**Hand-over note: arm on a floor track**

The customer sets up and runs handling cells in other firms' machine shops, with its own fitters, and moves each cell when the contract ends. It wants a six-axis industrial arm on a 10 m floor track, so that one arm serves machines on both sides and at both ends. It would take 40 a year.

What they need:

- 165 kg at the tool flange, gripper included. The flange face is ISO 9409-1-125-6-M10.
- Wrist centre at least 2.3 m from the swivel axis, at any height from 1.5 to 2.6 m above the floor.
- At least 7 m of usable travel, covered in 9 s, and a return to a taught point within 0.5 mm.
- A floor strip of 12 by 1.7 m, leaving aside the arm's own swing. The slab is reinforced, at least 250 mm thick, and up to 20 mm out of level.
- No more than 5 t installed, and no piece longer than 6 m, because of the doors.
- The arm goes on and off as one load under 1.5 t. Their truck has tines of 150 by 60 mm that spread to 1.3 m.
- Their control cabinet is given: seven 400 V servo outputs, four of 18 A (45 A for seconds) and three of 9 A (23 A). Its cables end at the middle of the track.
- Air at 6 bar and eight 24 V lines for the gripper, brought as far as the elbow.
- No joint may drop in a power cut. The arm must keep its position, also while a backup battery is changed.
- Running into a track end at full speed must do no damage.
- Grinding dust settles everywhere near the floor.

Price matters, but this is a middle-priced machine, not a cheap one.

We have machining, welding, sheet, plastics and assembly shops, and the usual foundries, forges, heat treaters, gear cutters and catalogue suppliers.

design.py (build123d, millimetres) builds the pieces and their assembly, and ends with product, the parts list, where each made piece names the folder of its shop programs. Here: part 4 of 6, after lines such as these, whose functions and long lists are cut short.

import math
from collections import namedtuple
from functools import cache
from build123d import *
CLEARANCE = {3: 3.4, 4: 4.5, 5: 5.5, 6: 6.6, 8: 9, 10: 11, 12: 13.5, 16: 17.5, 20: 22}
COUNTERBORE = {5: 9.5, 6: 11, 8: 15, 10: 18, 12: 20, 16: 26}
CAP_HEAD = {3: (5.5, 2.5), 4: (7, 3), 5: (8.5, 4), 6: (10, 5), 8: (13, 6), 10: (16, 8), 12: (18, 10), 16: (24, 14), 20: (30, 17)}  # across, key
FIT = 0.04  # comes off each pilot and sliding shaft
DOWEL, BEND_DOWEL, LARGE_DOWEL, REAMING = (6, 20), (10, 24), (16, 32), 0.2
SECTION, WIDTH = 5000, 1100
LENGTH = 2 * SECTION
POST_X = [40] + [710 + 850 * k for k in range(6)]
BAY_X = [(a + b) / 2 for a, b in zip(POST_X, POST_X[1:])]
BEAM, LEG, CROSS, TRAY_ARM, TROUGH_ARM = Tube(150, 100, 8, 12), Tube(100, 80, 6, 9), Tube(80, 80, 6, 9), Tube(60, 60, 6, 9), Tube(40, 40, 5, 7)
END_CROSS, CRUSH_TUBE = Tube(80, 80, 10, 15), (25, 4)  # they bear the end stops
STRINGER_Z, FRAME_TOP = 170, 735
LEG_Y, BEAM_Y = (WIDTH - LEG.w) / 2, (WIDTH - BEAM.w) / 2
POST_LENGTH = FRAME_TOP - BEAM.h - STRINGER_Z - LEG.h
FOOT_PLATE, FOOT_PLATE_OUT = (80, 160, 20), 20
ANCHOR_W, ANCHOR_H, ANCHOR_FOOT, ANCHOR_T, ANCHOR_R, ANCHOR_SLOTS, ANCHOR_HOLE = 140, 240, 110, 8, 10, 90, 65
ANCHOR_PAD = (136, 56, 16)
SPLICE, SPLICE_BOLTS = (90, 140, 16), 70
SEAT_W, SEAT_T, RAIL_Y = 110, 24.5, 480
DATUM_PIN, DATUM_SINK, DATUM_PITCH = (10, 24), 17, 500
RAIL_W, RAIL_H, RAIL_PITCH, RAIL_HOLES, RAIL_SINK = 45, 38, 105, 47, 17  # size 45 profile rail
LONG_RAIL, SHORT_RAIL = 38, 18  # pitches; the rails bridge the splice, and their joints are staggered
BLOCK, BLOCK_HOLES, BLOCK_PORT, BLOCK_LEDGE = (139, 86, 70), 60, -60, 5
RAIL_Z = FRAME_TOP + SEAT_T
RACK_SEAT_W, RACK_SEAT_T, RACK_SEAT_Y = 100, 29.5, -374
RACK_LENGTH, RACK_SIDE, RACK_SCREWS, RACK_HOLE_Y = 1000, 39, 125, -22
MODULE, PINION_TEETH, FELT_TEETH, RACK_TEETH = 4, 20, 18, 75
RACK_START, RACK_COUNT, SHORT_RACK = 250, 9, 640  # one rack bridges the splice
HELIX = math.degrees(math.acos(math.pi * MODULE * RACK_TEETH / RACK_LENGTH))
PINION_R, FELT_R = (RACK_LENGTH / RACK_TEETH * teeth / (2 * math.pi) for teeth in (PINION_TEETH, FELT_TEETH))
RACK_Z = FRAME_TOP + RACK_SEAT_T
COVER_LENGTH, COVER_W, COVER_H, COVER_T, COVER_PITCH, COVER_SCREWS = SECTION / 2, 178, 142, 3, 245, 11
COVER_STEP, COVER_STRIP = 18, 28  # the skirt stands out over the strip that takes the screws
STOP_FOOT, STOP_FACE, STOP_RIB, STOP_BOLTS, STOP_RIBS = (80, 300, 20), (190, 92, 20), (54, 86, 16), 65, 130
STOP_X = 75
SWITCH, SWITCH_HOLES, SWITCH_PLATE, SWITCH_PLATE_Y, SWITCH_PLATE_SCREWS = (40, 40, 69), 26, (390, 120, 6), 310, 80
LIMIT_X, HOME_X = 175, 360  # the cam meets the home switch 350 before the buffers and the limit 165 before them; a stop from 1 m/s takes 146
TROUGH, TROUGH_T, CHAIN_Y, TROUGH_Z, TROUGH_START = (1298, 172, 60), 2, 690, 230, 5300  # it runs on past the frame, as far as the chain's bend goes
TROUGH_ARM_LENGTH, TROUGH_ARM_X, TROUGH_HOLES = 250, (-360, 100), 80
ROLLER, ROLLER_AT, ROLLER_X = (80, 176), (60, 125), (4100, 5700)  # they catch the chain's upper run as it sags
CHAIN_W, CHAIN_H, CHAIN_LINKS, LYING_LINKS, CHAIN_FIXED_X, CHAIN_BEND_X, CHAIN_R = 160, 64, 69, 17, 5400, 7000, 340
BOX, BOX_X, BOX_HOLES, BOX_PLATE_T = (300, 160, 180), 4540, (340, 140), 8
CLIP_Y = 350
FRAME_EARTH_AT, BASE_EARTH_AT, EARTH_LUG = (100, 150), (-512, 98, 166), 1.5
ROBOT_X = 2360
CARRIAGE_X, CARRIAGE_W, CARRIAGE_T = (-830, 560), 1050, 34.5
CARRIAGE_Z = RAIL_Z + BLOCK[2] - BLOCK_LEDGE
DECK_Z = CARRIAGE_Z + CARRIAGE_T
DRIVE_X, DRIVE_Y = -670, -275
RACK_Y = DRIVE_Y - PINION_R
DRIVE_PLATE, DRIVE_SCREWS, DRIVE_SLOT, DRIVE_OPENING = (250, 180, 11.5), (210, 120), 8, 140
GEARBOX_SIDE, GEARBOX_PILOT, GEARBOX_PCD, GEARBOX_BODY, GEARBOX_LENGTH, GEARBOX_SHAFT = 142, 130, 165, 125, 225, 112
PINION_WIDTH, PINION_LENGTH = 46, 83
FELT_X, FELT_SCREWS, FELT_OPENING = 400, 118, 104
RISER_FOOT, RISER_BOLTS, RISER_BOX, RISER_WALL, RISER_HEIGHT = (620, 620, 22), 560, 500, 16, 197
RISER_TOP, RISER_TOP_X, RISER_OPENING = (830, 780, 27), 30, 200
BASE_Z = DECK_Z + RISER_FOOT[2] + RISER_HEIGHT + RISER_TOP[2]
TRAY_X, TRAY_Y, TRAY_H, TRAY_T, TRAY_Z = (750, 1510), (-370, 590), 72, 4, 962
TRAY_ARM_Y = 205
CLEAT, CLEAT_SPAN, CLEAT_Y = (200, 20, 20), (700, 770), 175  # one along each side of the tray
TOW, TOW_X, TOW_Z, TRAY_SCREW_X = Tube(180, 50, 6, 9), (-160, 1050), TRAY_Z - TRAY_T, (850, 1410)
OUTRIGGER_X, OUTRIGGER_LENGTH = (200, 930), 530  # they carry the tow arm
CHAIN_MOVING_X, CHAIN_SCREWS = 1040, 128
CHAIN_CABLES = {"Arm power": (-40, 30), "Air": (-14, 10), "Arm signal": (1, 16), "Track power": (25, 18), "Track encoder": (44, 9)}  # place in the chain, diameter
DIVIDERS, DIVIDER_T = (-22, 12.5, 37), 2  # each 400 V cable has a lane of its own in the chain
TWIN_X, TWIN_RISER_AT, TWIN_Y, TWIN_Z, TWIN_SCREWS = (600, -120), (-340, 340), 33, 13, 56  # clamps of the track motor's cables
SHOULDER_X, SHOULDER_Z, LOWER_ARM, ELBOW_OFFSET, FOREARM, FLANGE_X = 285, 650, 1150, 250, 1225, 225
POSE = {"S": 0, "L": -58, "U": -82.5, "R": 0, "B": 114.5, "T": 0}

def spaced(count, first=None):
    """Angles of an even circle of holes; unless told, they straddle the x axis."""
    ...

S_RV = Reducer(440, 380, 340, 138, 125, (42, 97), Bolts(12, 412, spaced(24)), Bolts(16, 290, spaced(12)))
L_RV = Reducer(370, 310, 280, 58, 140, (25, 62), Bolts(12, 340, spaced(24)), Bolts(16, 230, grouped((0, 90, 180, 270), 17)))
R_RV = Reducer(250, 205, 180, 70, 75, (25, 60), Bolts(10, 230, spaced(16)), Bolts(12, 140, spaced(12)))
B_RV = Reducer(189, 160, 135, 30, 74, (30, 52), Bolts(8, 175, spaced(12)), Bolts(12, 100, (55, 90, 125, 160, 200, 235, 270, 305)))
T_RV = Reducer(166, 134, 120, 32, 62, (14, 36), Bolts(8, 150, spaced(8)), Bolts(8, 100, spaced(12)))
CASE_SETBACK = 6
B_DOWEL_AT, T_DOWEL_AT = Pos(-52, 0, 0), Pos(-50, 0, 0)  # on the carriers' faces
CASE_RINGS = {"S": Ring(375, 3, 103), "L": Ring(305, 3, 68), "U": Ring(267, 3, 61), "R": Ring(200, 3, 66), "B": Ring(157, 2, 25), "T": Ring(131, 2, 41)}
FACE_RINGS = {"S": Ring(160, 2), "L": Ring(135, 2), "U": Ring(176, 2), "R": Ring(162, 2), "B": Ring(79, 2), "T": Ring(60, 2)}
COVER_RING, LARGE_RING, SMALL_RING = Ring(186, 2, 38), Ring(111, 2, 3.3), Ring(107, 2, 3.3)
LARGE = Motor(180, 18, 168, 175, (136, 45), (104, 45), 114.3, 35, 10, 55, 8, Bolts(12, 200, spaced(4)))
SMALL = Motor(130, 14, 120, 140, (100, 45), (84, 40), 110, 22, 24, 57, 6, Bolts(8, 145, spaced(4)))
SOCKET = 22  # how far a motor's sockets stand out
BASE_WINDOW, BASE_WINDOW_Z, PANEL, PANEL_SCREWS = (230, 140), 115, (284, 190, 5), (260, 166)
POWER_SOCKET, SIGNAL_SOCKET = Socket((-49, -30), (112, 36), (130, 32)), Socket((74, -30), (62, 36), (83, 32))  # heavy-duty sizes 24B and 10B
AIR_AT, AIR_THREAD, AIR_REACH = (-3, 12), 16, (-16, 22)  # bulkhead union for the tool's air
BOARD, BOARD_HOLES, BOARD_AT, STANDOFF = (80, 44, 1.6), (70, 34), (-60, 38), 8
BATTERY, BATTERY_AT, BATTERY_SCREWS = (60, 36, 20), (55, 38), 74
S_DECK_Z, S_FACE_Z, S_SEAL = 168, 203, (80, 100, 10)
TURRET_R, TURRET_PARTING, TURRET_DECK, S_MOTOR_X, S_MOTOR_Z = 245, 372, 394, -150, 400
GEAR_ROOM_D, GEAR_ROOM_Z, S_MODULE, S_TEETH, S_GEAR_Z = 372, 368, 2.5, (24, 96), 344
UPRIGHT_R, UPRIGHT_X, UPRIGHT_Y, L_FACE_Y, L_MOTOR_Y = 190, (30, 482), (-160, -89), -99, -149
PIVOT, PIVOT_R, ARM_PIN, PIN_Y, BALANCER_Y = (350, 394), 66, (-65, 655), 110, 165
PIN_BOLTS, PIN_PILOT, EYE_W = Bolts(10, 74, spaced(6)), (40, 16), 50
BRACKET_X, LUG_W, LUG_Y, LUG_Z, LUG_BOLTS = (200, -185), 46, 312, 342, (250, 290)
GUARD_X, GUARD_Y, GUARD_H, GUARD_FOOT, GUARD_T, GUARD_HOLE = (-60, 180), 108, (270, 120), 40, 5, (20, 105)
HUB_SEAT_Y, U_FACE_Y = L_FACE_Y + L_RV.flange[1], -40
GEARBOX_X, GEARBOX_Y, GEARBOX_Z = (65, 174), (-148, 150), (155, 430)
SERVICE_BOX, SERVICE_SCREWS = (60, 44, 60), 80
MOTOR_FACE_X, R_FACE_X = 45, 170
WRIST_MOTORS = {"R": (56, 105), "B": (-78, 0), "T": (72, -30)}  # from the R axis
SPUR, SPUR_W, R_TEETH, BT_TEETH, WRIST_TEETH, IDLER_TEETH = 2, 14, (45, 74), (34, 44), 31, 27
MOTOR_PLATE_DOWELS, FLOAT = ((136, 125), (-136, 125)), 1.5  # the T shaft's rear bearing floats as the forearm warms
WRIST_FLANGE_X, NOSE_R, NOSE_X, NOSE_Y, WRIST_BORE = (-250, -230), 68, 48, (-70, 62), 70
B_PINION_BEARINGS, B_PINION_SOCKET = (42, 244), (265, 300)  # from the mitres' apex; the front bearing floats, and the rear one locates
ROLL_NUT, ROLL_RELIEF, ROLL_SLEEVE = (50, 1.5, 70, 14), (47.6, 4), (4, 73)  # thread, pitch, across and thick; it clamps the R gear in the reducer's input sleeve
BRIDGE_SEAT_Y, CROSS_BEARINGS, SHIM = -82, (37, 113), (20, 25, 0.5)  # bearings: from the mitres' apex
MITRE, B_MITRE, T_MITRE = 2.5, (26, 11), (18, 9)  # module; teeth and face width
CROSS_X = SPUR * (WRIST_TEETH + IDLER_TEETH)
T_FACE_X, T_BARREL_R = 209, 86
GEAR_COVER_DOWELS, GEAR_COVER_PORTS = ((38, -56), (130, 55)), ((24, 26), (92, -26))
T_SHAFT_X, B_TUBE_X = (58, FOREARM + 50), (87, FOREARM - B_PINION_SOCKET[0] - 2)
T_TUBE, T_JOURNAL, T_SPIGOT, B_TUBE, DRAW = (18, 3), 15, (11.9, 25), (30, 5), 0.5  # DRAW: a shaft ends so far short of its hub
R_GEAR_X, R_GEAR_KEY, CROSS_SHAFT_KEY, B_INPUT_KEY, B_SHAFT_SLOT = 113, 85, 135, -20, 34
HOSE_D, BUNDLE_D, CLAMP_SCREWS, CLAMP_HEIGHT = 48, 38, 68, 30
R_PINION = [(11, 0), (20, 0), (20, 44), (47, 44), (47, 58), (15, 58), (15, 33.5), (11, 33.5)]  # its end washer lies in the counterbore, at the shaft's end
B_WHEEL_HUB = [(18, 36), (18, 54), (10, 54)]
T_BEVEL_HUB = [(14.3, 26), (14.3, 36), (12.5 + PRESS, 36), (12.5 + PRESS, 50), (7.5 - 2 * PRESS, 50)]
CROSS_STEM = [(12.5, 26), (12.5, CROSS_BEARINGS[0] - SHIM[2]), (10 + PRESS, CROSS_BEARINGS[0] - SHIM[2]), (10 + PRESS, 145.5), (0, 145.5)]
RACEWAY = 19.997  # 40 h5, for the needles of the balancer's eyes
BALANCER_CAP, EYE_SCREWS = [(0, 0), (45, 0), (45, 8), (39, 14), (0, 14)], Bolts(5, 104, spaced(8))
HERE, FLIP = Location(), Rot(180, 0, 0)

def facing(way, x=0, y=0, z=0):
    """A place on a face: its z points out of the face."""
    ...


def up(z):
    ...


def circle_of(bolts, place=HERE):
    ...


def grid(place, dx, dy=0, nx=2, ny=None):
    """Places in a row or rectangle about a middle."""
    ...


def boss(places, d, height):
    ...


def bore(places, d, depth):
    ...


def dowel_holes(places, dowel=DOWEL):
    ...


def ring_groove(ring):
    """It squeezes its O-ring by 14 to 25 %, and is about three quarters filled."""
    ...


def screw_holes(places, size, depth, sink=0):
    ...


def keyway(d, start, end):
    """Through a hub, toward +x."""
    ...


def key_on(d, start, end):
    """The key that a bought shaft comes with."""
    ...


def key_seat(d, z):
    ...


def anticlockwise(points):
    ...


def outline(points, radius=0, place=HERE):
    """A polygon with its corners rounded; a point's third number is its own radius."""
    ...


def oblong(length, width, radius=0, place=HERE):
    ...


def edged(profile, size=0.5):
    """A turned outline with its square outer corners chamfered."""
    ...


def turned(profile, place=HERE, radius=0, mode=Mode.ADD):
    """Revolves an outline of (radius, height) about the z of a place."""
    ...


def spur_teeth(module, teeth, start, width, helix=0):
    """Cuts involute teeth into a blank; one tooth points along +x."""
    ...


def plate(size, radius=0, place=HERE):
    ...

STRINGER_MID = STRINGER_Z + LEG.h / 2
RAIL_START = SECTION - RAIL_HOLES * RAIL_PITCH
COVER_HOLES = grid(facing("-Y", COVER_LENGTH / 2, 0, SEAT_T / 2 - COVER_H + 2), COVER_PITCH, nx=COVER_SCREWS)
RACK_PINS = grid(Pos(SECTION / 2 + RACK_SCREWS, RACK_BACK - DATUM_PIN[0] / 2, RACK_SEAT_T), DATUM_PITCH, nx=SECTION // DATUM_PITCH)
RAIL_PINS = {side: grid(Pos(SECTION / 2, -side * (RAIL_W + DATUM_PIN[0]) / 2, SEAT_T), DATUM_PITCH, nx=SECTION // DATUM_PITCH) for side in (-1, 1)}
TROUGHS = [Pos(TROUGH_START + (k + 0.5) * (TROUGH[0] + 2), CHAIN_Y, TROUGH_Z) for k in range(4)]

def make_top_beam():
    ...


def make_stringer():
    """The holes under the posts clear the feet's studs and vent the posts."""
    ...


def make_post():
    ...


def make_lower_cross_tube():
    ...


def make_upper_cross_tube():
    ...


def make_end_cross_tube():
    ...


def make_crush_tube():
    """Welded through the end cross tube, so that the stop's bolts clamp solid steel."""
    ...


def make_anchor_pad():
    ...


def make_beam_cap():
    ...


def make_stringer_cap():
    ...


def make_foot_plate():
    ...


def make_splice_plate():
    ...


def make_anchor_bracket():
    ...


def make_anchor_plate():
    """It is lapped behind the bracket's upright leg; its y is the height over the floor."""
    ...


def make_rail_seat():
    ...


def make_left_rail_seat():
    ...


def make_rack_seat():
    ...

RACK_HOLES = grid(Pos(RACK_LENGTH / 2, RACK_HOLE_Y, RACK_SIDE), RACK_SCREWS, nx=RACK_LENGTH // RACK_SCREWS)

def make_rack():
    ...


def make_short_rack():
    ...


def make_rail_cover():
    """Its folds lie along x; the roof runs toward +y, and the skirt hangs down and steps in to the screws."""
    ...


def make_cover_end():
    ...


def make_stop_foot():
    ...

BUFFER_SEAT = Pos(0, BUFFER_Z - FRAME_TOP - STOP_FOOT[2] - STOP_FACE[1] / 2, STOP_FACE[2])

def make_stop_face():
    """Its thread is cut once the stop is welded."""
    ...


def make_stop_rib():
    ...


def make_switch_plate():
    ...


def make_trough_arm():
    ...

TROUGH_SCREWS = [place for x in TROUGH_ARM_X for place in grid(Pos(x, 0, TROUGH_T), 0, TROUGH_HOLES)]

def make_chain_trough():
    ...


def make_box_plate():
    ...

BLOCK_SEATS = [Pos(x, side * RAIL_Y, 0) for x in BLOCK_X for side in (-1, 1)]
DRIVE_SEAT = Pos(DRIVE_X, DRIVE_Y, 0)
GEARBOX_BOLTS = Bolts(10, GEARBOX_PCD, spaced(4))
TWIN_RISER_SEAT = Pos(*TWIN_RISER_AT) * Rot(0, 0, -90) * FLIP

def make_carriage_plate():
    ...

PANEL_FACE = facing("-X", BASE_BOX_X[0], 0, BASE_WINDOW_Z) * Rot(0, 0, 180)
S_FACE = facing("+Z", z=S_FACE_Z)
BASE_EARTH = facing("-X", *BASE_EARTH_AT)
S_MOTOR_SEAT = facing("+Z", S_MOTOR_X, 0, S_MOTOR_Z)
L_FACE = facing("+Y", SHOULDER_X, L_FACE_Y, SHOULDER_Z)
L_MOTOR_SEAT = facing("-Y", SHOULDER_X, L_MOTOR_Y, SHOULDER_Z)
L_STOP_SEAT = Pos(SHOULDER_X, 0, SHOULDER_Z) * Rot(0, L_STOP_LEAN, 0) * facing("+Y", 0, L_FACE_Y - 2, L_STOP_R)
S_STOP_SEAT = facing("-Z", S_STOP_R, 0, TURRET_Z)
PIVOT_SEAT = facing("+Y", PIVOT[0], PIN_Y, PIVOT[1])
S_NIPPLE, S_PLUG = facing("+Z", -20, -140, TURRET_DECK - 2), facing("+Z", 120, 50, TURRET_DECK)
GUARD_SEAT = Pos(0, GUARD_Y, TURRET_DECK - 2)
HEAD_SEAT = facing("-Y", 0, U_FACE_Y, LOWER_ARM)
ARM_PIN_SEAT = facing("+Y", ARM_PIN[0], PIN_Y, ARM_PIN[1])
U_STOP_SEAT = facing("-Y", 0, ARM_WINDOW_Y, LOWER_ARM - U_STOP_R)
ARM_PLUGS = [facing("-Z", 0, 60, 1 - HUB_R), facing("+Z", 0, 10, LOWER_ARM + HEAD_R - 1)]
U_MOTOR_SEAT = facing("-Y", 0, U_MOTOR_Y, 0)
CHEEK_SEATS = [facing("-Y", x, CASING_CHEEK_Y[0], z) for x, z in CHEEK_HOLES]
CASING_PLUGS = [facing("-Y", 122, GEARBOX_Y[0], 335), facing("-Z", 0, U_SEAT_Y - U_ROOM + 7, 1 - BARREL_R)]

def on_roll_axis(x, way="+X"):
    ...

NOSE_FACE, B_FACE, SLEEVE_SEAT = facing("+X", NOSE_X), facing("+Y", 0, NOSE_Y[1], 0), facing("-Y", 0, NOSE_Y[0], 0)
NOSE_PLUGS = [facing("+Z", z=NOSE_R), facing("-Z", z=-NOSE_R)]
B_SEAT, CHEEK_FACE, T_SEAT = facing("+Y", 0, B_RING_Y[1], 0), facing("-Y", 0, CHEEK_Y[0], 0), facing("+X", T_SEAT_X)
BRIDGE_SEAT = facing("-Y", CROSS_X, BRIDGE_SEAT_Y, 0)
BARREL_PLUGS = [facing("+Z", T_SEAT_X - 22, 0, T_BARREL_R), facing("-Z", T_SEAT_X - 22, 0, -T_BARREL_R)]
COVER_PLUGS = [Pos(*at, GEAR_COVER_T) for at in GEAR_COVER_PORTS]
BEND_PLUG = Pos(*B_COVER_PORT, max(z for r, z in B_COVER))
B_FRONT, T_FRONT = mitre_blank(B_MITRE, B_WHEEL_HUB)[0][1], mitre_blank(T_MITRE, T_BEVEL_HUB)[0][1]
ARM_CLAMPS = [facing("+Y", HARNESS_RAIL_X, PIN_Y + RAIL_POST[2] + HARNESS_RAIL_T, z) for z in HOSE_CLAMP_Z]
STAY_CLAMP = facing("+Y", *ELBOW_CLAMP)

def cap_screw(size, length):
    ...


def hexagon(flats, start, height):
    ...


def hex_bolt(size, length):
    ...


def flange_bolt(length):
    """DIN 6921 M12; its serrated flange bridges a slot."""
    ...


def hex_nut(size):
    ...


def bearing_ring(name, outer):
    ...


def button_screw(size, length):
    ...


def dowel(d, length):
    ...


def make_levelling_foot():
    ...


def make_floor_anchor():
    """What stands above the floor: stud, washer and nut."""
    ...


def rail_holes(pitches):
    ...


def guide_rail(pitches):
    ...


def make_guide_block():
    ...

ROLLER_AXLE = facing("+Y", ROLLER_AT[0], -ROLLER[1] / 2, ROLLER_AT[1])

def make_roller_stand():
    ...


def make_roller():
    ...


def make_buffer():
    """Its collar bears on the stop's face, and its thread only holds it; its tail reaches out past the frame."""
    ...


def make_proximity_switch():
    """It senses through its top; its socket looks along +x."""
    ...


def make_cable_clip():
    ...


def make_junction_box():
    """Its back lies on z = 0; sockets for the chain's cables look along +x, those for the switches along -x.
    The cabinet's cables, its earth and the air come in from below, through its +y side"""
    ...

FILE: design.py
def panel_socket(socket):
    (length, width), screws = socket.cutout, socket.screws
    with BuildPart() as part:
        plate((screws[0] + 12, screws[1] + 12, 4), 4)
        plate((length + 8, width + 6, 26), 4)
        plate((length - 2, width - 2, -14), 3)
        screw_holes(grid(up(4), *screws), 4, 4)
    return part.part


def make_air_union():
    inner, outer = AIR_REACH
    with BuildPart() as part:
        turned([(3.5, inner), (7, inner), (7, -8), (AIR_THREAD / 2, -8), (AIR_THREAD / 2, 0), (9, 0), (9, outer), (3.5, outer)])
        hexagon(22, 0, 7)
        bore(up(outer), 7, outer)
    return part.part


SERVICE_INLETS = [facing("+Y", x, SERVICE_BOX[1] / 2 + 14, 40) for x in (-15, 15)]


def make_service_box():
    """The harness ends on its top; the tool's air coupling and its socket look outward."""
    with BuildPart() as part:
        plate((SERVICE_SCREWS + 20, 30, 4), 4)
        plate(SERVICE_BOX, 5)
        boss([place * FLIP for place in SERVICE_INLETS], 16, 14)
        boss(grid(up(SERVICE_BOX[2]), 30), 22, 20)
        screw_holes(grid(up(4), SERVICE_SCREWS), 8, 4)
    return part.part


def make_battery():
    with BuildPart() as part:
        plate(BATTERY, 6)
        plate((BATTERY_SCREWS + 10, 14, 4), 3)
        screw_holes(grid(up(4), BATTERY_SCREWS), 4, 4)
    return part.part


def make_standoff():
    with BuildPart() as part:
        hexagon(5.5, 0, STANDOFF)
        boss(FLIP, 3, 4.5)
        bore(up(STANDOFF), 3, 6)
    return part.part


CHAIN_LOW = TROUGH_Z + TROUGH_T + CHAIN_H / 2
CHAIN_HIGH = TOW_Z + TOW.h + CHAIN_H / 2


@cache
def chain_path():
    """From the trough round the bend to the tow arm, as x and height."""
    tow_end, top = ROBOT_X + TRAY_X[1], CHAIN_LOW + 2 * CHAIN_R
    with BuildLine() as path:
        Line((CHAIN_FIXED_X, CHAIN_LOW), (CHAIN_BEND_X, CHAIN_LOW))
        CenterArc((CHAIN_BEND_X, CHAIN_LOW + CHAIN_R), CHAIN_R, -90, 180)
        Spline((CHAIN_BEND_X, top), (5700, top - 5), (tow_end + 60, CHAIN_HIGH), tangents=((-1, 0), (-1, 0)))
        Line((tow_end + 60, CHAIN_HIGH), (ROBOT_X + CHAIN_MOVING_X, CHAIN_HIGH))
    return path.wire()


def chain_links(first, last):
    """Some of the energy chain's links, with their pins, cross bars and dividers."""
    wire = chain_path()
    beside = lambda k, off: tuple(wire @ (k / CHAIN_LINKS) + (wire % (k / CHAIN_LINKS)).cross(Vector(0, 0, off)))[:2]
    half, side = CHAIN_H / 2, facing("-Y", 0, CHAIN_W / 2, 0)
    with BuildPart() as part:
        band = [beside(k, half) for k in range(first, last + 1)] + [beside(k, -half) for k in range(last, first - 1, -1)]
        for start in (2, CHAIN_W - 12):
            extrude(outline(band, place=side * up(start)), 10)
        with BuildSketch(Plane(side * up(6))):
            for k in range(first, last):
                for hand in (1, -1):
                    Polygon(*anticlockwise([beside(k + along, hand * (half - depth)) for along, depth in ((0.2, 4), (0.8, 4), (0.8, 9), (0.2, 9))]), align=None)
        extrude(amount=CHAIN_W - 12)
        with BuildSketch(*(Plane(side * up((CHAIN_W - DIVIDER_T) / 2 - y)) for y in DIVIDERS)):
            for k in range(first, last, 2):
                Polygon(*anticlockwise([beside(k + along, hand * (half - 6)) for along, hand in ((0.35, 1), (0.65, 1), (0.65, -1), (0.35, -1))]), align=None)
        extrude(amount=DIVIDER_T)
        boss([side * Pos(*beside(k + 0.5, 0), start) for k in range(first, last) for start in (0, CHAIN_W - 4)], 28, 4)
    return part.part


def make_chain_end():
    """The chain's end bracket with its strain relief; the first link butts against its cheeks."""
    with BuildPart() as part:
        plate((40, CHAIN_W - 4, CHAIN_H - 1))
        extrude(oblong(40, CHAIN_W - 20, 0, up(5)), CHAIN_H, mode=Mode.SUBTRACT)
        plate((24, CHAIN_SCREWS - 12, CHAIN_H - 12))
        for y, d in CHAIN_CABLES.values():
            bore(facing("+X", 12, y, CHAIN_H / 2), d, 24)
        screw_holes(grid(up(5), 0, CHAIN_SCREWS), 6, 5)
    return part.part


def octagon(side, cut, place=HERE):
    half = side / 2
    quarter = [(half, half - cut), (half - cut, half)]
    return outline([(x * c - y * s, x * s + y * c) for c, s in ((1, 0), (0, 1), (-1, 0), (0, -1)) for x, y in quarter], 0, place)


def power_socket(motor):
    """The mouth of a motor's power socket; on the wrist motors it is angled to the rear."""
    if motor is SMALL:
        return facing("-Z", motor.body / 2 + 18, 0, 5 - motor.stator)
    return facing("+X", motor.body / 2 + SOCKET, 0, 28 - motor.stator)


def encoder_socket(motor):
    end = motor.stator + motor.brake[1] + motor.encoder[1]
    if motor is SMALL:
        return facing("-Z", 20, 0, -end - 12)
    return facing("+X", motor.encoder[0] / 2 + SOCKET, 0, 22 - end)


@cache
def motor_stator(motor):
    """Frame, windings and both end shields; its pilot has a groove for an O-ring."""
    journal, pilot = motor.shaft / 2 + 4, motor.pilot / 2 - FIT / 2
    with BuildPart() as part:
        extrude(octagon(motor.side, 8), -motor.flange)
        extrude(octagon(motor.body, 0.26 * motor.body), -motor.stator)
        turned([(0, 0), (pilot, 0), (pilot, 6), (0, 6)])
        ring_groove(SMALL_RING if motor is SMALL else LARGE_RING)
        turned([(0, 6), (journal, 6), (journal, -25), (0.27 * motor.body, -25), (0.27 * motor.body, 20 - motor.stator), (journal, 20 - motor.stator), (journal, -motor.stator), (0, -motor.stator)], mode=Mode.SUBTRACT)
        boss(power_socket(motor) * FLIP, 26 if motor is SMALL else 42, SOCKET + 4)
        if motor is SMALL:
            plate((36, 28, 28), 4, Pos(motor.body / 2 + 14, 0, 28 - motor.stator))
        screw_holes(circle_of(motor.bolts), motor.bolts.size, motor.flange)
    return part.part


@cache
def motor_rotor(motor):
    journal, magnets, tail = motor.shaft / 2 + 4 - 0.05, 0.27 * motor.body - 0.8, motor.stator + motor.brake[1] + 15
    with BuildPart() as part:
        turned([(0, motor.tip), (motor.shaft / 2 - FIT / 4, motor.tip), (motor.shaft / 2 - FIT / 4, motor.shoulder), (journal, motor.shoulder), (journal, -25.1), (magnets, -25.1),
                (magnets, 20.1 - motor.stator), (journal, 20.1 - motor.stator), (journal, 1 - motor.stator), (9.9, 1 - motor.stator), (9.9, -tail), (0, -tail)])
        key_on(motor.shaft, motor.shoulder + 4, motor.tip - 3)
        bore(up(motor.tip), motor.screw, 22)
    return part.part


@cache
def motor_brake(motor):
    d, length = motor.brake
    with BuildPart() as part:
        turned([(10, 0), (d / 2, 0), (d / 2, -length, 4), (10, -length)], up(-motor.stator))
    return part.part


@cache
def motor_encoder(motor):
    d, length = motor.encoder
    with BuildPart() as part:
        turned([(10, 0), (d / 2, 0), (d / 2, -length, 7), (0, -length), (0, -17), (10, -17)], up(-motor.stator - motor.brake[1]))
        boss(encoder_socket(motor) * FLIP, 20, 14 if motor is SMALL else SOCKET + 4)
    return part.part


def case_end(unit):
    return unit.length - (3 if unit is R_RV else 5)


def carrier_end(unit):
    return case_end(unit) - 11 if unit in (L_RV, R_RV, B_RV) else unit.length


def carrier_outline(unit, play):
    """The carrier's rim, with the groove in which the case's main bearings run."""
    rim, groove, low, high = unit.hub / 2 - FIT / 2 + play, unit.hub / 2 - 6 + play, 0.3 * unit.length + play, 0.75 * unit.length - play
    return [(rim, 0), (rim, low), (groove, low), (groove, high), (rim, high), (rim, carrier_end(unit) + 20 * play)]


def input_collar(unit, play):
    """The bearing that keeps an input shaft in its carrier."""
    r, low, high = unit.bore / 2 - play, 0.6 * unit.length + play, 0.68 * unit.length - play
    return [(r, low), (r + 3, low), (r + 3, high), (r, high)]


def reducer_case(axis, unit, threaded=False):
    (start, end), pilot, bolts, rear = unit.flange, unit.pilot / 2 - FIT / 2, unit.case_bolts, case_end(unit)
    with BuildPart() as part:
        turned(edged([(0, CASE_SETBACK), (pilot, CASE_SETBACK), (pilot, start), (unit.outer / 2, start), (unit.outer / 2, end), (pilot, end), (pilot, rear), (0, rear)]))
        rim = carrier_outline(unit, 0.05)
        turned([(0, 0), *rim, (0, rim[-1][1])], mode=Mode.SUBTRACT)
        bore(up(rear), unit.bore, rear)
        bore(circle_of(bolts, up(end)), bolts.size if threaded else CLEARANCE[bolts.size], end - start)
        ring_groove(CASE_RINGS[axis])
        if unit is B_RV:
            ring_groove(COVER_RING)
            bore(circle_of(unit.hub_bolts, up(rear) * Rot(0, 0, POSE["B"])), COUNTERBORE[12], rear)
    return part.part


def reducer_carrier(axis, unit):
    bolts, end = unit.hub_bolts, carrier_end(unit)
    with BuildPart() as part:
        turned([(unit.bore / 2, 0), *carrier_outline(unit, 0), (unit.bore / 2, end), *input_collar(unit, 0)[::-1]])
        ring_groove(FACE_RINGS[axis])
        if unit is B_RV:
            turned([(unit.bore / 2, -4), (WRIST_BORE / 2 + 1 - FIT / 2, -4), (WRIST_BORE / 2 + 1 - FIT / 2, 0), (unit.bore / 2, 0)])
            screw_holes(circle_of(bolts, up(end)), bolts.size, end, bolts.size)
            dowel_holes(B_DOWEL_AT * FLIP, BEND_DOWEL)
        else:
            bore(circle_of(bolts, FLIP), bolts.size, 2 * bolts.size)
        if unit is T_RV:
            dowel_holes(T_DOWEL_AT * FLIP)
    return part.part


def make_s_centre_gear():
    """The reducer's own input: a sleeve in the carrier, with a wheel on top."""
    low, tip, r = S_GEAR_Z - S_FACE_Z, S_MODULE * (S_TEETH[1] / 2 + 1), S_RV.bore / 2 - 0.05
    with BuildPart() as part:
        turned([(45, 70), (r, 70), *input_collar(S_RV, 0.05), (r, low), (tip, low), (tip, low + 19), (45, low + 19)])
        spur_teeth(S_MODULE, S_TEETH[1], low, 19)
    return part.part


def input_gear(length):
    """Sold with its reducer; it sits on the motor's shaft and is drawn on by a screw."""
    with BuildPart() as part:
        turned([(17.5, LARGE.shoulder), (28, LARGE.shoulder), (28, length), (7.5, length), (7.5, LARGE.tip + 14), (4.5, LARGE.tip + 14), (4.5, LARGE.tip + 1), (17.5, LARGE.tip + 1)])
        keyway(35, LARGE.shoulder, LARGE.tip + 1)
    return part.part


def make_r_input_sleeve():
    start, end = ROLL_SLEEVE
    with BuildPart() as part:
        turned([(25, start), (R_RV.bore / 2 - 0.05, start), *input_collar(R_RV, 0.05), (R_RV.bore / 2 - 0.05, end), (25, end)])
        keyway(50, start, end)
    return part.part


def make_b_input_shaft():
    tip, shoulder = B_FRONT - NOSE_Y[1] + DRAW, B_WHEEL_HUB[-1][1] + SHIM[2] - NOSE_Y[1]
    with BuildPart() as part:
        turned([(0, tip), (10 - FIT / 4, tip), (10 - FIT / 4, shoulder), (B_RV.bore / 2 - 0.05, shoulder), *input_collar(B_RV, 0.05), (B_RV.bore / 2 - 0.05, 70), (0, 70)])
        key_seat(20, B_INPUT_KEY)
        bore(up(tip) * FLIP, 6, 14)
    return part.part


def make_t_input_shaft():
    apex = T_FACE_X - CROSS_X
    shoulder, tip = apex - T_BEVEL_HUB[-1][1], apex - T_FRONT - DRAW
    with BuildPart() as part:
        turned([(0, 4), (T_RV.bore / 2 - 0.05, 4), *input_collar(T_RV, 0.05), (T_RV.bore / 2 - 0.05, shoulder), (7.5 - FIT / 4, shoulder), (7.5 - FIT / 4, tip), (0, tip)])
        key_on(15, shoulder + 3, tip - 6)
        bore(up(tip), 6, 14)
    return part.part


def make_gearbox_housing():
    """The planetary reducer's ring gear and output bearings; z runs up from its flange."""
    with BuildPart() as part:
        extrude(octagon(GEARBOX_SIDE, 6), 14)
        extrude(octagon(GEARBOX_SIDE - 10, 32), GEARBOX_BODY)
        boss(FLIP, GEARBOX_PILOT - FIT, 11)
        turned([(0, -11), (27.5, -11), (27.5, 70), (52, 70), (52, GEARBOX_BODY), (0, GEARBOX_BODY)], mode=Mode.SUBTRACT)
        screw_holes(circle_of(GEARBOX_BOLTS, up(14)), 10, 14)
    return part.part


def make_gearbox_adapter():
    with BuildPart() as part:
        extrude(octagon(GEARBOX_SIDE - 4, 38, up(GEARBOX_BODY)), GEARBOX_LENGTH - GEARBOX_BODY)
        extrude(octagon(LARGE.side, 8, up(GEARBOX_LENGTH)), -32)
        bore(up(GEARBOX_LENGTH), LARGE.pilot, 8)
        bore(up(GEARBOX_LENGTH), 60, GEARBOX_LENGTH - GEARBOX_BODY - 5)
        bore(up(GEARBOX_LENGTH), 24, GEARBOX_LENGTH)
        bore(circle_of(LARGE.bolts, up(GEARBOX_LENGTH)), 12, 24)
        bore(circle_of(GEARBOX_BOLTS, up(GEARBOX_LENGTH)), 17, 32)  # the way to the housing's screws
    return part.part


def make_gearbox_output():
    shoulder = PINION_LENGTH - GEARBOX_SHAFT - 1
    with BuildPart() as part:
        turned([(0, -GEARBOX_SHAFT), (20 - FIT / 4, -GEARBOX_SHAFT), (20 - FIT / 4, shoulder), (27.45, shoulder), (27.45, 70.1), (50, 70.1), (50, GEARBOX_BODY - 0.1), (12, GEARBOX_BODY - 0.1), (12, 85), (0, 85)])
        key_on(40, 5 - GEARBOX_SHAFT, shoulder - 5)
        bore(up(-GEARBOX_SHAFT) * FLIP, 16, 36)
    return part.part


def make_gearbox_sun():
    top = GEARBOX_LENGTH - LARGE.shoulder
    with BuildPart() as part:
        turned([(0, 86), (11, 86), (11, GEARBOX_BODY + 5.1), (29.95, GEARBOX_BODY + 5.1), (29.95, top), (17.5, top), (17.5, top - 48), (0, top - 48)])
        keyway(35, top - 48, top)
    return part.part


def spring_eye():
    boss(facing("+Y", 0, -EYE_W / 2, 0), 2 * PIVOT_R - 14, EYE_W)
    bore(facing("+Y", 0, EYE_W / 2, 0), 2 * RACEWAY + FIT, EYE_W)  # the needles' circle, 40 F6
    heads = circle_of(EYE_SCREWS, facing("+Y", 0, EYE_W / 2 + EYE_SCREWS.size, 0))
    boss([place * FLIP for place in heads], CAP_HEAD[EYE_SCREWS.size][0], EYE_SCREWS.size)
    bore(heads, CAP_HEAD[EYE_SCREWS.size][1], 3)


def make_balancer_cylinder():
    with BuildPart() as part:
        turned([(0, 40), (24, 40), (24, 70), (47, 76, 6), (47, 360), (43, 366), (43, 620, 6), (20, 620), (20, 600), (34, 600), (34, 100), (0, 100)])
        spring_eye()
    return part.part


def make_balancer_rod():
    with BuildPart() as part:
        turned([(0, 40), (19.95, 40), (19.95, 345), (33.95, 345), (33.95, 385), (0, 385)])
        spring_eye()
    return part.part


# ================================================================ where everything stands
CARRIAGE = Pos(ROBOT_X, 0, CARRIAGE_Z)
DECK = CARRIAGE * up(CARRIAGE_T)
BASE = Pos(ROBOT_X, 0, BASE_Z) * Rot(0, 0, 180)
TURRET = BASE * Rot(0, 0, POSE["S"])
LOWER = TURRET * Pos(SHOULDER_X, 0, SHOULDER_Z) * Rot(0, POSE["L"], 0)
UPPER = LOWER * up(LOWER_ARM) * Rot(0, -POSE["U"], 0)
FORE = UPPER * up(ELBOW_OFFSET) * Rot(POSE["R"], 0, 0)
NOSE = FORE * Pos(FOREARM, 0, 0)
WRIST = NOSE * Rot(0, -POSE["B"], 0)
FLANGE = WRIST * Rot(POSE["T"], 0, 0) * facing("+X", T_FACE_X)

ABOUT = Rot(0, 0, 180)
ACROSS = Rot(0, 0, 90)
SECTIONS = [HERE, Pos(LENGTH, 0, 0) * ABOUT]
STARTS = [HERE, Pos(SECTION, 0, 0)]
RUNS = [start * turn for start in STARTS for turn in (HERE, Pos(SECTION, 0, 0) * ABOUT)]
STATIONS = [section * Pos(x, 0, 0) for section in SECTIONS for x in POST_X]
FEET = [station * turn * Pos(0, -LEG_Y, 0) for station in STATIONS for turn in (HERE, ABOUT)]
ANCHORS = [section * Pos(x, 0, 0) * turn * Pos(0, WIDTH / 2 + ANCHOR_PAD[2], 0) for section in SECTIONS for x in BAY_X for turn in (HERE, ABOUT)]
INNER_X = POST_X[1:] + [LENGTH - x for x in POST_X[1:]]
SPLICES = [facing("-X", SECTION, side * (WIDTH / 2 - LEG.w - SPLICE[0] / 2), z) for side in (-1, 1) for z in (STRINGER_Z + LEG.h + SPLICE[1] / 2 + 20, FRAME_TOP - BEAM.h - SPLICE[1] / 2 - 20)]
RAILS = [section * Pos(RAIL_START + k * LONG_RAIL * RAIL_PITCH, -RAIL_Y, RAIL_Z) for k in range(3) for section in SECTIONS]
RACKS = [Pos(x, RACK_Y, RACK_Z) for x in range(RACK_START, LENGTH, RACK_LENGTH)]
DATUM_PINS = ([section * Pos(0, side * RAIL_Y, FRAME_TOP) * pin for side in RAIL_PINS for section in SECTIONS for pin in RAIL_PINS[side]]
              + [start * Pos(0, RACK_SEAT_Y, FRAME_TOP) * pin for start in STARTS for pin in RACK_PINS])
COVER_TOP = FRAME_TOP + COVER_H - 2
COVERS = [run * Pos(x, -WIDTH / 2 - COVER_T, COVER_TOP) for run in RUNS for x in (0, COVER_LENGTH)]
ROLLER_STANDS = [Pos(x, CHAIN_Y, FRAME_TOP - 20) for x in ROLLER_X]
TROUGH_ARMS = [place * Pos(0, WIDTH / 2 - CHAIN_Y, -TROUGH_ARM.h / 2) * ACROSS for place in ROLLER_STANDS + [trough * Pos(x, 0, 0) for trough in TROUGHS for x in TROUGH_ARM_X]]
STOP_FEET = [section * Pos(POST_X[0], 0, FRAME_TOP) for section in SECTIONS]
STOP_FACES = [section * facing("+X", STOP_X - STOP_FACE[2], 0, FRAME_TOP + STOP_FOOT[2] + STOP_FACE[1] / 2) for section in SECTIONS]
SWITCH_DECKS = [Pos(x, SWITCH_PLATE_Y, FRAME_TOP + SWITCH_PLATE[2]) * turn for x, turn in ((0, HERE), (LENGTH, ABOUT))]
SWITCHES = [SWITCH_DECKS[end] * Pos(x, 0, 0) for end, x in ((0, LIMIT_X), (0, HOME_X), (1, LIMIT_X))]
CLIPS = [Pos(x, CLIP_Y, FRAME_TOP) for x in INNER_X]
BOX_AT = facing("+Y", BOX_X, WIDTH / 2 - 20, FRAME_TOP - BEAM.h - POST_LENGTH / 2)
CHAIN_FOOT = Pos(CHAIN_FIXED_X - 20, CHAIN_Y, TROUGH_Z)
TRAY_AT, TOW_AT = Pos(ROBOT_X, 0, TRAY_Z), Pos(ROBOT_X, 0, TOW_Z)
CLEATS = [TRAY_AT * Pos(sum(TRAY_X) / 2, CLEAT_Y, 0) * Rot(0, 0, angle) * Pos(0, span / 2, 0) for angle, span in zip(spaced(4, 90), 2 * CLEAT_SPAN)]
OUTRIGGERS = [TOW_AT * Pos(x, y, -TRAY_ARM.h / 2) * ACROSS for x, y in zip(OUTRIGGER_X, (RISER_BOX / 2, TRAY_ARM_Y + TRAY_ARM.w / 2))]
CHAIN_ENDS = [CHAIN_FOOT * up(TROUGH_T), TOW_AT * Pos(CHAIN_MOVING_X - 20, CHAIN_Y, TOW.h)]
TWIN_CLAMPS = [TOW_AT * Pos(x, CHAIN_Y + TWIN_Y, TOW.h) for x in TWIN_X] + [Pos(ROBOT_X, 0, BASE_Z - RISER_TOP[2]) * TWIN_RISER_SEAT]

GEARBOX = DECK * DRIVE_SEAT * up(DRIVE_PLATE[2])
PINION_Z = DECK_Z + DRIVE_PLATE[2] - GEARBOX_SHAFT - 1
FELT_Z = RACK_Z + 4


def on_rack(x, z, radius):
    """Turns a pinion whose underside is at z until a tooth stands in a gap of the rack."""
    along = (ROBOT_X + x - RACK_START + (z - RACK_Z) * math.tan(math.radians(HELIX))) % (RACK_LENGTH / RACK_TEETH)
    return Rot(0, 0, -90 - math.degrees(along / radius))


def meshed(at, teeth, wheel_turn=0):
    """The turn of a pinion that stands at an offset from its wheel."""
    toward = math.degrees(math.atan2(at[1], at[0]))
    return Rot(0, 0, toward + 180 + 180 / teeth[0] + (toward - wheel_turn) * teeth[1] / teeth[0])


def make_felt_pinion():
    with BuildPart() as part:
        turned([(8, 0), (FELT_R + MODULE, 0), (FELT_R + MODULE, 30), (8, 30)])
        spur_teeth(MODULE, FELT_TEETH, 0, 30, -HELIX)
    return part.part


def make_lubricator():
    """A grease cartridge on a flange, and the axle of the felt pinion."""
    low = FELT_Z - DECK_Z
    with BuildPart() as part:
        turned([(0, low - 4), (12, low - 4), (12, low - 0.2), (7.9, low - 0.2), (7.9, low + 30.2), (10.5, low + 30.2), (10.5, 0), (66, 0), (66, 6), (38, 6), (38, 36, 5), (0, 36)])
        screw_holes(grid(up(6), FELT_SCREWS), 6, 6)
    return part.part


PINION_AT = Pos(ROBOT_X, 0, PINION_Z) * DRIVE_SEAT * on_rack(DRIVE_X, PINION_Z, PINION_R)
B_TURN, T_TURN = 180 / B_MITRE[0], 180 / T_MITRE[0]
B_LINE = lambda x: UPPER * on_roll_axis(x) * Rot(0, 0, B_TURN)
T_LINE = lambda x: UPPER * on_roll_axis(x) * Rot(0, 0, T_TURN)
WRIST_SEATS = {axis: UPPER * on_roll_axis(MOTOR_FACE_X) * Pos(*at) for axis, at in WRIST_MOTORS.items()}
MOTORS = {
    "Track": GEARBOX * up(GEARBOX_LENGTH) * ACROSS * FLIP,
    "S": TURRET * S_MOTOR_SEAT * ABOUT * FLIP,
    "L": TURRET * L_MOTOR_SEAT * ABOUT * FLIP,
    "U": UPPER * U_MOTOR_SEAT * ABOUT * FLIP,
    "R": WRIST_SEATS["R"] * ACROSS,
    "B": WRIST_SEATS["B"] * ACROSS,
    "T": WRIST_SEATS["T"],
}
ROTORS = {
    **MOTORS,
    "S": TURRET * S_MOTOR_SEAT * meshed((S_MOTOR_X, 0), S_TEETH) * FLIP,
    "R": WRIST_SEATS["R"] * meshed(WRIST_MOTORS["R"], R_TEETH),
    "B": WRIST_SEATS["B"] * meshed(WRIST_MOTORS["B"], BT_TEETH, B_TURN),
    "T": WRIST_SEATS["T"] * meshed(WRIST_MOTORS["T"], BT_TEETH, T_TURN),
}
REDUCERS = {
    "S": BASE * S_FACE,
    "L": TURRET * L_FACE,
    "U": LOWER * HEAD_SEAT,
    "R": UPPER * on_roll_axis(R_FACE_X),
    "B": NOSE * B_FACE,
    "T": FLANGE * FLIP,
}

CASES = {
    "S": TURRET * S_FACE,
    "L": LOWER * facing("+Y", 0, L_FACE_Y, 0),
    "U": UPPER * facing("-Y", 0, U_FACE_Y, 0),
    "R": FORE * facing("+X", R_FACE_X),
    "B": WRIST * B_FACE,
    "T": WRIST * facing("-X", T_FACE_X),
}
B_SHAFT_AT, R_GEAR_AT = B_LINE(FOREARM) * FLIP, UPPER * on_roll_axis(R_GEAR_X)
T_INPUT_AT = WRIST * facing("+X", CROSS_X) * Rot(0, 0, T_TURN + POSE["B"])
CROSS_SHAFTS = [NOSE * facing("-Y"), WRIST * Pos(CROSS_X, 0, 0) * Rot(0, POSE["B"], 0) * facing("-Y")]
SLEEVES = [NOSE * SLEEVE_SEAT, WRIST * BRIDGE_SEAT]
IDLER_AT = WRIST * Pos(CROSS_X / 2, 0, 0) * CHEEK_FACE * up(4)
EARTHS = [BOX_AT * Pos(*FRAME_EARTH_AT), BASE * BASE_EARTH]
PANEL_AT = BASE * PANEL_FACE
POWER_AT, SIGNAL_AT, AIR_UNION = (PANEL_AT * Pos(*at, PANEL[2]) for at in (POWER_SOCKET.at, SIGNAL_SOCKET.at, AIR_AT))
SERVICE_AT = UPPER * CHEEK_SEATS[0] * Pos(SERVICE_SCREWS / 2, 0, 0)
BOARD_SEAT = PANEL_AT * Pos(*BOARD_AT) * FLIP
BATTERY_SEAT = PANEL_AT * Pos(*BATTERY_AT) * FLIP
PINS = [TURRET * PIVOT_SEAT, LOWER * ARM_PIN_SEAT]
STOP_PINS, STOP_BODIES = [TURRET * S_STOP_SEAT, TURRET * L_STOP_SEAT, LOWER * U_STOP_SEAT], ["turret", "turret", "lower arm"]
EYES = [(pin * up(BALANCER_Y - PIN_Y)).position for pin in PINS]
SIDEWAYS = TURRET.y_axis.direction
BALANCER = [Plane(a, x_dir=SIDEWAYS.cross(b - a), z_dir=b - a).location for a, b in (EYES, EYES[::-1])]
BRACKETS = [TURRET * Pos(x, 0, 0) * Rot(0, 0, 90 * side) for x in BRACKET_X for side in (1, -1)]
GROMMET = TURRET * GUARD_SEAT * facing("+Y", GUARD_HOLE[0], 0, GUARD_HOLE[1])
TIE_POST_AT = TURRET * Pos(CLAMP_HEIGHT, 0, S_MOTOR_Z + 8) * Rot(0, 0, -90)
GREASE_ROOMS = [("turret", TURRET, [S_PLUG]), ("lower arm", LOWER, ARM_PLUGS), ("upper arm", UPPER, CASING_PLUGS), ("forearm", NOSE, NOSE_PLUGS),
                ("wrist", WRIST, BARREL_PLUGS), ("wrist", WRIST * CHEEK_FACE, COVER_PLUGS), ("wrist", WRIST * B_SEAT, [BEND_PLUG])]
DOWELS = [UPPER * on_roll_axis(GEARBOX_X[0]) * Pos(*at) * FLIP for at in MOTOR_PLATE_DOWELS] + [WRIST * CHEEK_FACE * Pos(*at) for at in GEAR_COVER_DOWELS] + [FLANGE * T_DOWEL_AT]
HOSE_CLAMPS = [LOWER * place for place in ARM_CLAMPS] + [UPPER * STAY_CLAMP]
R_PINION_END = ROTORS["R"] * up(SMALL.shoulder + R_PINION[-1][1])
GEAR_ENDS = [ROTORS["B"] * up(SMALL.tip + 0.5), ROTORS["T"] * up(SMALL.tip + 0.5), T_LINE(T_SHAFT_X[0]) * FLIP, T_LINE(T_SHAFT_X[1])] + [shaft * up(CROSS_STEM[-1][1] + 0.5) for shaft in CROSS_SHAFTS]
BEVEL_ENDS = [NOSE * facing("+Y") * up(B_FRONT) * FLIP, T_INPUT_AT * up(T_FRONT) * FLIP]
SHIMS = [shaft * up(CROSS_STEM[1][1]) for shaft in CROSS_SHAFTS] + [NOSE * facing("+Y") * up(B_WHEEL_HUB[-1][1])]
WRIST_BEARINGS = [  # size, place, body of the inner ring, body of the outer ring
    ("6805", T_LINE(GEARBOX_X[0] - 7), "T shaft", "upper arm"),
    ("6805", T_LINE(FOREARM + 36), "T shaft", "forearm"),
    ("6805", T_LINE(FOREARM + 43), "T shaft", "forearm"),
    ("6808", B_LINE(R_GEAR_X), "B shaft", "R input"),
    ("6909", B_SHAFT_AT * up(B_PINION_BEARINGS[0]), "B shaft", "forearm"),
    ("6908", B_SHAFT_AT * up(B_PINION_BEARINGS[1]), "B shaft", "forearm"),
    *(("6004", CROSS_SHAFTS[0] * up(z), "first cross shaft", "forearm") for z in CROSS_BEARINGS),
    *(("6004", CROSS_SHAFTS[1] * up(z), "second cross shaft", "wrist") for z in CROSS_BEARINGS),
    ("6817", CROSS_SHAFTS[0] * up(112), "forearm", "wrist"),
    ("6202", IDLER_AT, "wrist", "idler"),
]
CROSS_BODIES, WRIST_ROTORS, LARGE_ROTORS = ["first cross shaft", "second cross shaft"], ["R rotor", "B rotor", "T rotor"], ["S rotor", "L rotor", "U rotor"]
LARGE_BODIES = ["turret", "turret", "upper arm"]

Copy = namedtuple("Copy", "body place shape")
layout, screw_sizes = {}, {}


def copies(name, shape, body, places):
    """Places a piece, and notes each copy's body; several bodies share the places evenly."""
    places = [places] if isinstance(places, Location) else list(places)
    bodies = [body] if isinstance(body, str) else body
    layout[name] = [Copy(bodies[k * len(bodies) // len(places)], place, shape) for k, place in enumerate(places)]
    return [place * shape for place in places]


def screws(name, size, length, body, places, head=cap_screw):
    screw_sizes[name] = ({cap_screw: "ISO4762", hex_bolt: "ISO4017", button_screw: "ISO7380"}[head], size, length)
    return copies(name, head(size, length), body, places)


def rings(size, outer):
    rows = [row for row in WRIST_BEARINGS if row[0] == size]
    return copies(f"Bearing {size} {'outer' if outer else 'inner'} ring", bearing_ring(size, outer), [row[2 + outer] for row in rows], [row[1] for row in rows])


def each(places, inner):
    """Every inner place on every place."""
    return [place * within for place in places for within in ([inner] if isinstance(inner, Location) else inner)]


if __name__ == "__main__":
    assembly = Compound(children=[
        *copies("Top beam", make_top_beam(), "frame", each(SECTIONS, grid(up(FRAME_TOP - BEAM.h / 2), 0, 2 * BEAM_Y))),  # Top beam
        *copies("Stringer", make_stringer(), "frame", each(SECTIONS, [up(STRINGER_MID) * turn * Pos(0, -LEG_Y, 0) for turn in (HERE, FLIP)])),  # Stringer
        *copies("Post", make_post(), "frame", each(FEET, up(STRINGER_Z + LEG.h) * Rot(0, -90, 0))),  # Post
        *copies("Lower cross tube", make_lower_cross_tube(), "frame", each(STATIONS, Pos(0, LEG.w - WIDTH / 2, STRINGER_MID) * ACROSS)),  # Lower cross tube
        *copies("Upper cross tube", make_upper_cross_tube(), "frame", [Pos(x, BEAM.w - WIDTH / 2, FRAME_TOP - CROSS.h / 2) * ACROSS for x in INNER_X]),  # Upper cross tube
        *copies("End cross tube", make_end_cross_tube(), "frame", [Pos(x, BEAM.w - WIDTH / 2, FRAME_TOP - CROSS.h / 2) * ACROSS for x in (POST_X[0], LENGTH - POST_X[0])]),  # End cross tube
        *copies("Crush tube", make_crush_tube(), "frame", each(STOP_FEET, grid(up(-END_CROSS.h), 0, STOP_BOLTS, ny=4))),  # Crush tube
        *copies("Anchor pad", make_anchor_pad(), "frame", each(ANCHORS, facing("+Y", 0, -ANCHOR_PAD[2], STRINGER_MID))),  # Anchor pad
        *copies("Beam cap", make_beam_cap(), "frame", each(SECTIONS, grid(facing("-X", z=FRAME_TOP - BEAM.h / 2), 2 * BEAM_Y))),  # Beam cap
        *copies("Stringer cap", make_stringer_cap(), "frame", each(SECTIONS, grid(facing("-X", z=STRINGER_MID), 2 * LEG_Y))),  # Stringer cap
        *copies("Foot plate", make_foot_plate(), "frame", each(FEET, up(STRINGER_Z - FOOT_PLATE[2]))),  # Foot plate
        *copies("Splice plate", make_splice_plate(), "frame", each(SECTIONS, SPLICES)),  # Splice plate
        *copies("Rail seat", make_rail_seat(), "frame", each(SECTIONS, Pos(0, -RAIL_Y, FRAME_TOP))),  # Rail seat
        *copies("Left rail seat", make_left_rail_seat(), "frame", each(SECTIONS, Pos(0, RAIL_Y, FRAME_TOP))),  # Left rail seat
        *copies("Rack seat", make_rack_seat(), "frame", each(STARTS, Pos(0, RACK_SEAT_Y, FRAME_TOP))),  # Rack seat
        *copies("Trough arm", make_trough_arm(), "frame", TROUGH_ARMS),  # Trough arm
        *copies("Box plate", make_box_plate(), "frame", BOX_AT * up(-BOX_PLATE_T)),  # Box plate
        *copies("Levelling foot", make_levelling_foot(), "frame", FEET),  # Levelling foot
        *copies("Foot nut", hex_nut(20), "frame", each(FEET, up(STRINGER_Z - FOOT_PLATE[2]) * FLIP)),  # Foot nut
        *screws("Splice bolt", 16, 50, "frame", each(SPLICES, grid(up(SPLICE[2]), 0, SPLICE_BOLTS)), head=hex_bolt),  # Splice bolt
        *copies("Splice nut", hex_nut(16), "frame", each(SPLICES, grid(FLIP * up(SPLICE[2]), 0, SPLICE_BOLTS))),  # Splice nut
        *copies("Splice dowel", dowel(*LARGE_DOWEL), "frame", each(SPLICES, up(-LARGE_DOWEL[1] / 2))),  # Splice dowel
        *copies("Anchor bracket", make_anchor_bracket(), "frame", each(ANCHORS, Pos(0, ANCHOR_T, 0))),  # Anchor bracket
        *copies("Anchor plate", make_anchor_plate(), "frame", each(ANCHORS, facing("-Y", 0, ANCHOR_T, 0))),  # Anchor plate
        *copies("Anchor bracket screw", flange_bolt(20), "frame", each(ANCHORS, grid(facing("+Y", 0, ANCHOR_T, STRINGER_MID), ANCHOR_SLOTS))),  # Anchor bracket screw
        *copies("Floor anchor", make_floor_anchor(), "frame", each(ANCHORS, Pos(0, ANCHOR_HOLE, ANCHOR_T))),  # Floor anchor
        *copies("Datum pin", dowel(*DATUM_PIN), "frame", each(DATUM_PINS, up(-DATUM_SINK))),  # Datum pin
        *copies("Guide rail", guide_rail(LONG_RAIL), "frame", RAILS[:4]),  # Guide rail
        *copies("Short guide rail", guide_rail(SHORT_RAIL), "frame", RAILS[4:]),  # Short guide rail
        *screws("Rail screw", 12, 35, "frame", each(each(RAILS[:4], rail_holes(LONG_RAIL)) + each(RAILS[4:], rail_holes(SHORT_RAIL)), up(-RAIL_SINK))),  # Rail screw
        *copies("Rack", make_rack(), "frame", RACKS[:RACK_COUNT]),  # Rack
        *copies("Short rack", make_short_rack(), "frame", RACKS[RACK_COUNT]),  # Short rack
        *screws("Rack screw", 10, 45, "frame", each(RACKS, each(RACK_HOLES, up(-11)))[:(RACK_COUNT * RACK_LENGTH + SHORT_RACK) // RACK_SCREWS]),  # Rack screw
        *copies("Rail cover", make_rail_cover(), "frame", COVERS),  # Rail cover
        *copies("Cover end", make_cover_end(), "frame", [facing(way, x, side * (WIDTH / 2 + COVER_T + (COVER_STEP - COVER_W) / 2), COVER_TOP - COVER_H / 2) for way, x in (("-X", 0), ("+X", LENGTH)) for side in (-1, 1)]),  # Cover end
        *screws("Rail cover screw", 6, 12, "frame", each(COVERS, COVER_HOLES)),  # Rail cover screw
        *copies("Stop foot", make_stop_foot(), "frame", STOP_FEET),  # Stop foot
        *copies("Stop face", make_stop_face(), "frame", STOP_FACES),  # Stop face
        *copies("Stop rib", make_stop_rib(), "frame", each(SECTIONS, [facing("-Y", STOP_X - STOP_FACE[2], (side * STOP_RIBS + STOP_RIB[2]) / 2, FRAME_TOP + STOP_FOOT[2]) for side in (-1, 1)])),  # Stop rib
        *screws("Stop bolt", 16, 120, "frame", each(STOP_FEET, grid(up(STOP_FOOT[2]), 0, STOP_BOLTS, ny=4))),  # Stop bolt
        *copies("Stop nut", hex_nut(16), "frame", each(STOP_FEET, grid(FLIP * up(END_CROSS.h), 0, STOP_BOLTS, ny=4))),  # Stop nut
        *copies("Buffer", make_buffer(), "frame", each(STOP_FACES, BUFFER_SEAT)),  # Buffer
        *copies("Switch plate", make_switch_plate(), "frame", each(SWITCH_DECKS, up(-SWITCH_PLATE[2]))),  # Switch plate
        *screws("Switch plate screw", 8, 16, "frame", each(SWITCH_DECKS, grid(Pos(POST_X[0], 0, 0), 0, SWITCH_PLATE_SCREWS))),  # Switch plate screw
        *copies("Track switch", make_proximity_switch(), "frame", SWITCHES),  # Track switch
        *screws("Track switch screw", 5, 40, "frame", each(SWITCHES, grid(up(34), 0, SWITCH_HOLES))),  # Track switch screw
        *copies("Cable clip", make_cable_clip(), "frame", CLIPS),  # Cable clip
        *screws("Clip screw", 6, 10, "frame", each(CLIPS, up(2))),  # Clip screw
        *copies("Junction box", make_junction_box(), "frame", BOX_AT),  # Junction box
        *screws("Box screw", 8, 10, "frame", grid(BOX_AT * up(2), *BOX_HOLES)),  # Box screw
        *copies("Chain trough", make_chain_trough(), "frame", TROUGHS),  # Chain trough
        *screws("Trough screw", 6, 10, "frame", each(TROUGHS, TROUGH_SCREWS), head=button_screw),  # Trough screw
        *copies("Roller stand", make_roller_stand(), "frame", ROLLER_STANDS),  # Roller stand
        *copies("Roller", make_roller(), ["near roller", "far roller"], each(ROLLER_STANDS, ROLLER_AXLE)),  # Roller
        *screws("Roller stand screw", 6, 12, "frame", each(ROLLER_STANDS, grid(up(5), 0, TROUGH_HOLES))),  # Roller stand screw
        *copies("Energy chain lower run", chain_links(0, LYING_LINKS), "frame", Pos(0, CHAIN_Y, 0)),  # Energy chain lower run
        *copies("Energy chain", chain_links(LYING_LINKS, CHAIN_LINKS), "carriage", Pos(0, CHAIN_Y, 0)),  # Energy chain
        *copies("Chain end", make_chain_end(), ["frame", "carriage"], CHAIN_ENDS),  # Chain end
        *screws("Chain foot screw", 6, 16, "frame", grid(CHAIN_ENDS[0] * up(5), 0, CHAIN_SCREWS)),  # Chain foot screw
        *copies("Chain foot nut", hex_nut(6), "frame", grid(CHAIN_FOOT * FLIP, 0, CHAIN_SCREWS)),  # Chain foot nut
        *copies("Guide block", make_guide_block(), "carriage", each([Pos(ROBOT_X, 0, RAIL_Z)], BLOCK_SEATS)),  # Guide block
        *copies("Carriage plate", make_carriage_plate(), "carriage", CARRIAGE),  # Carriage plate
        *screws("Block screw", 10, 35, "carriage", each(each([DECK], BLOCK_SEATS), grid(up(-11), BLOCK_HOLES, BLOCK_HOLES))),  # Block screw
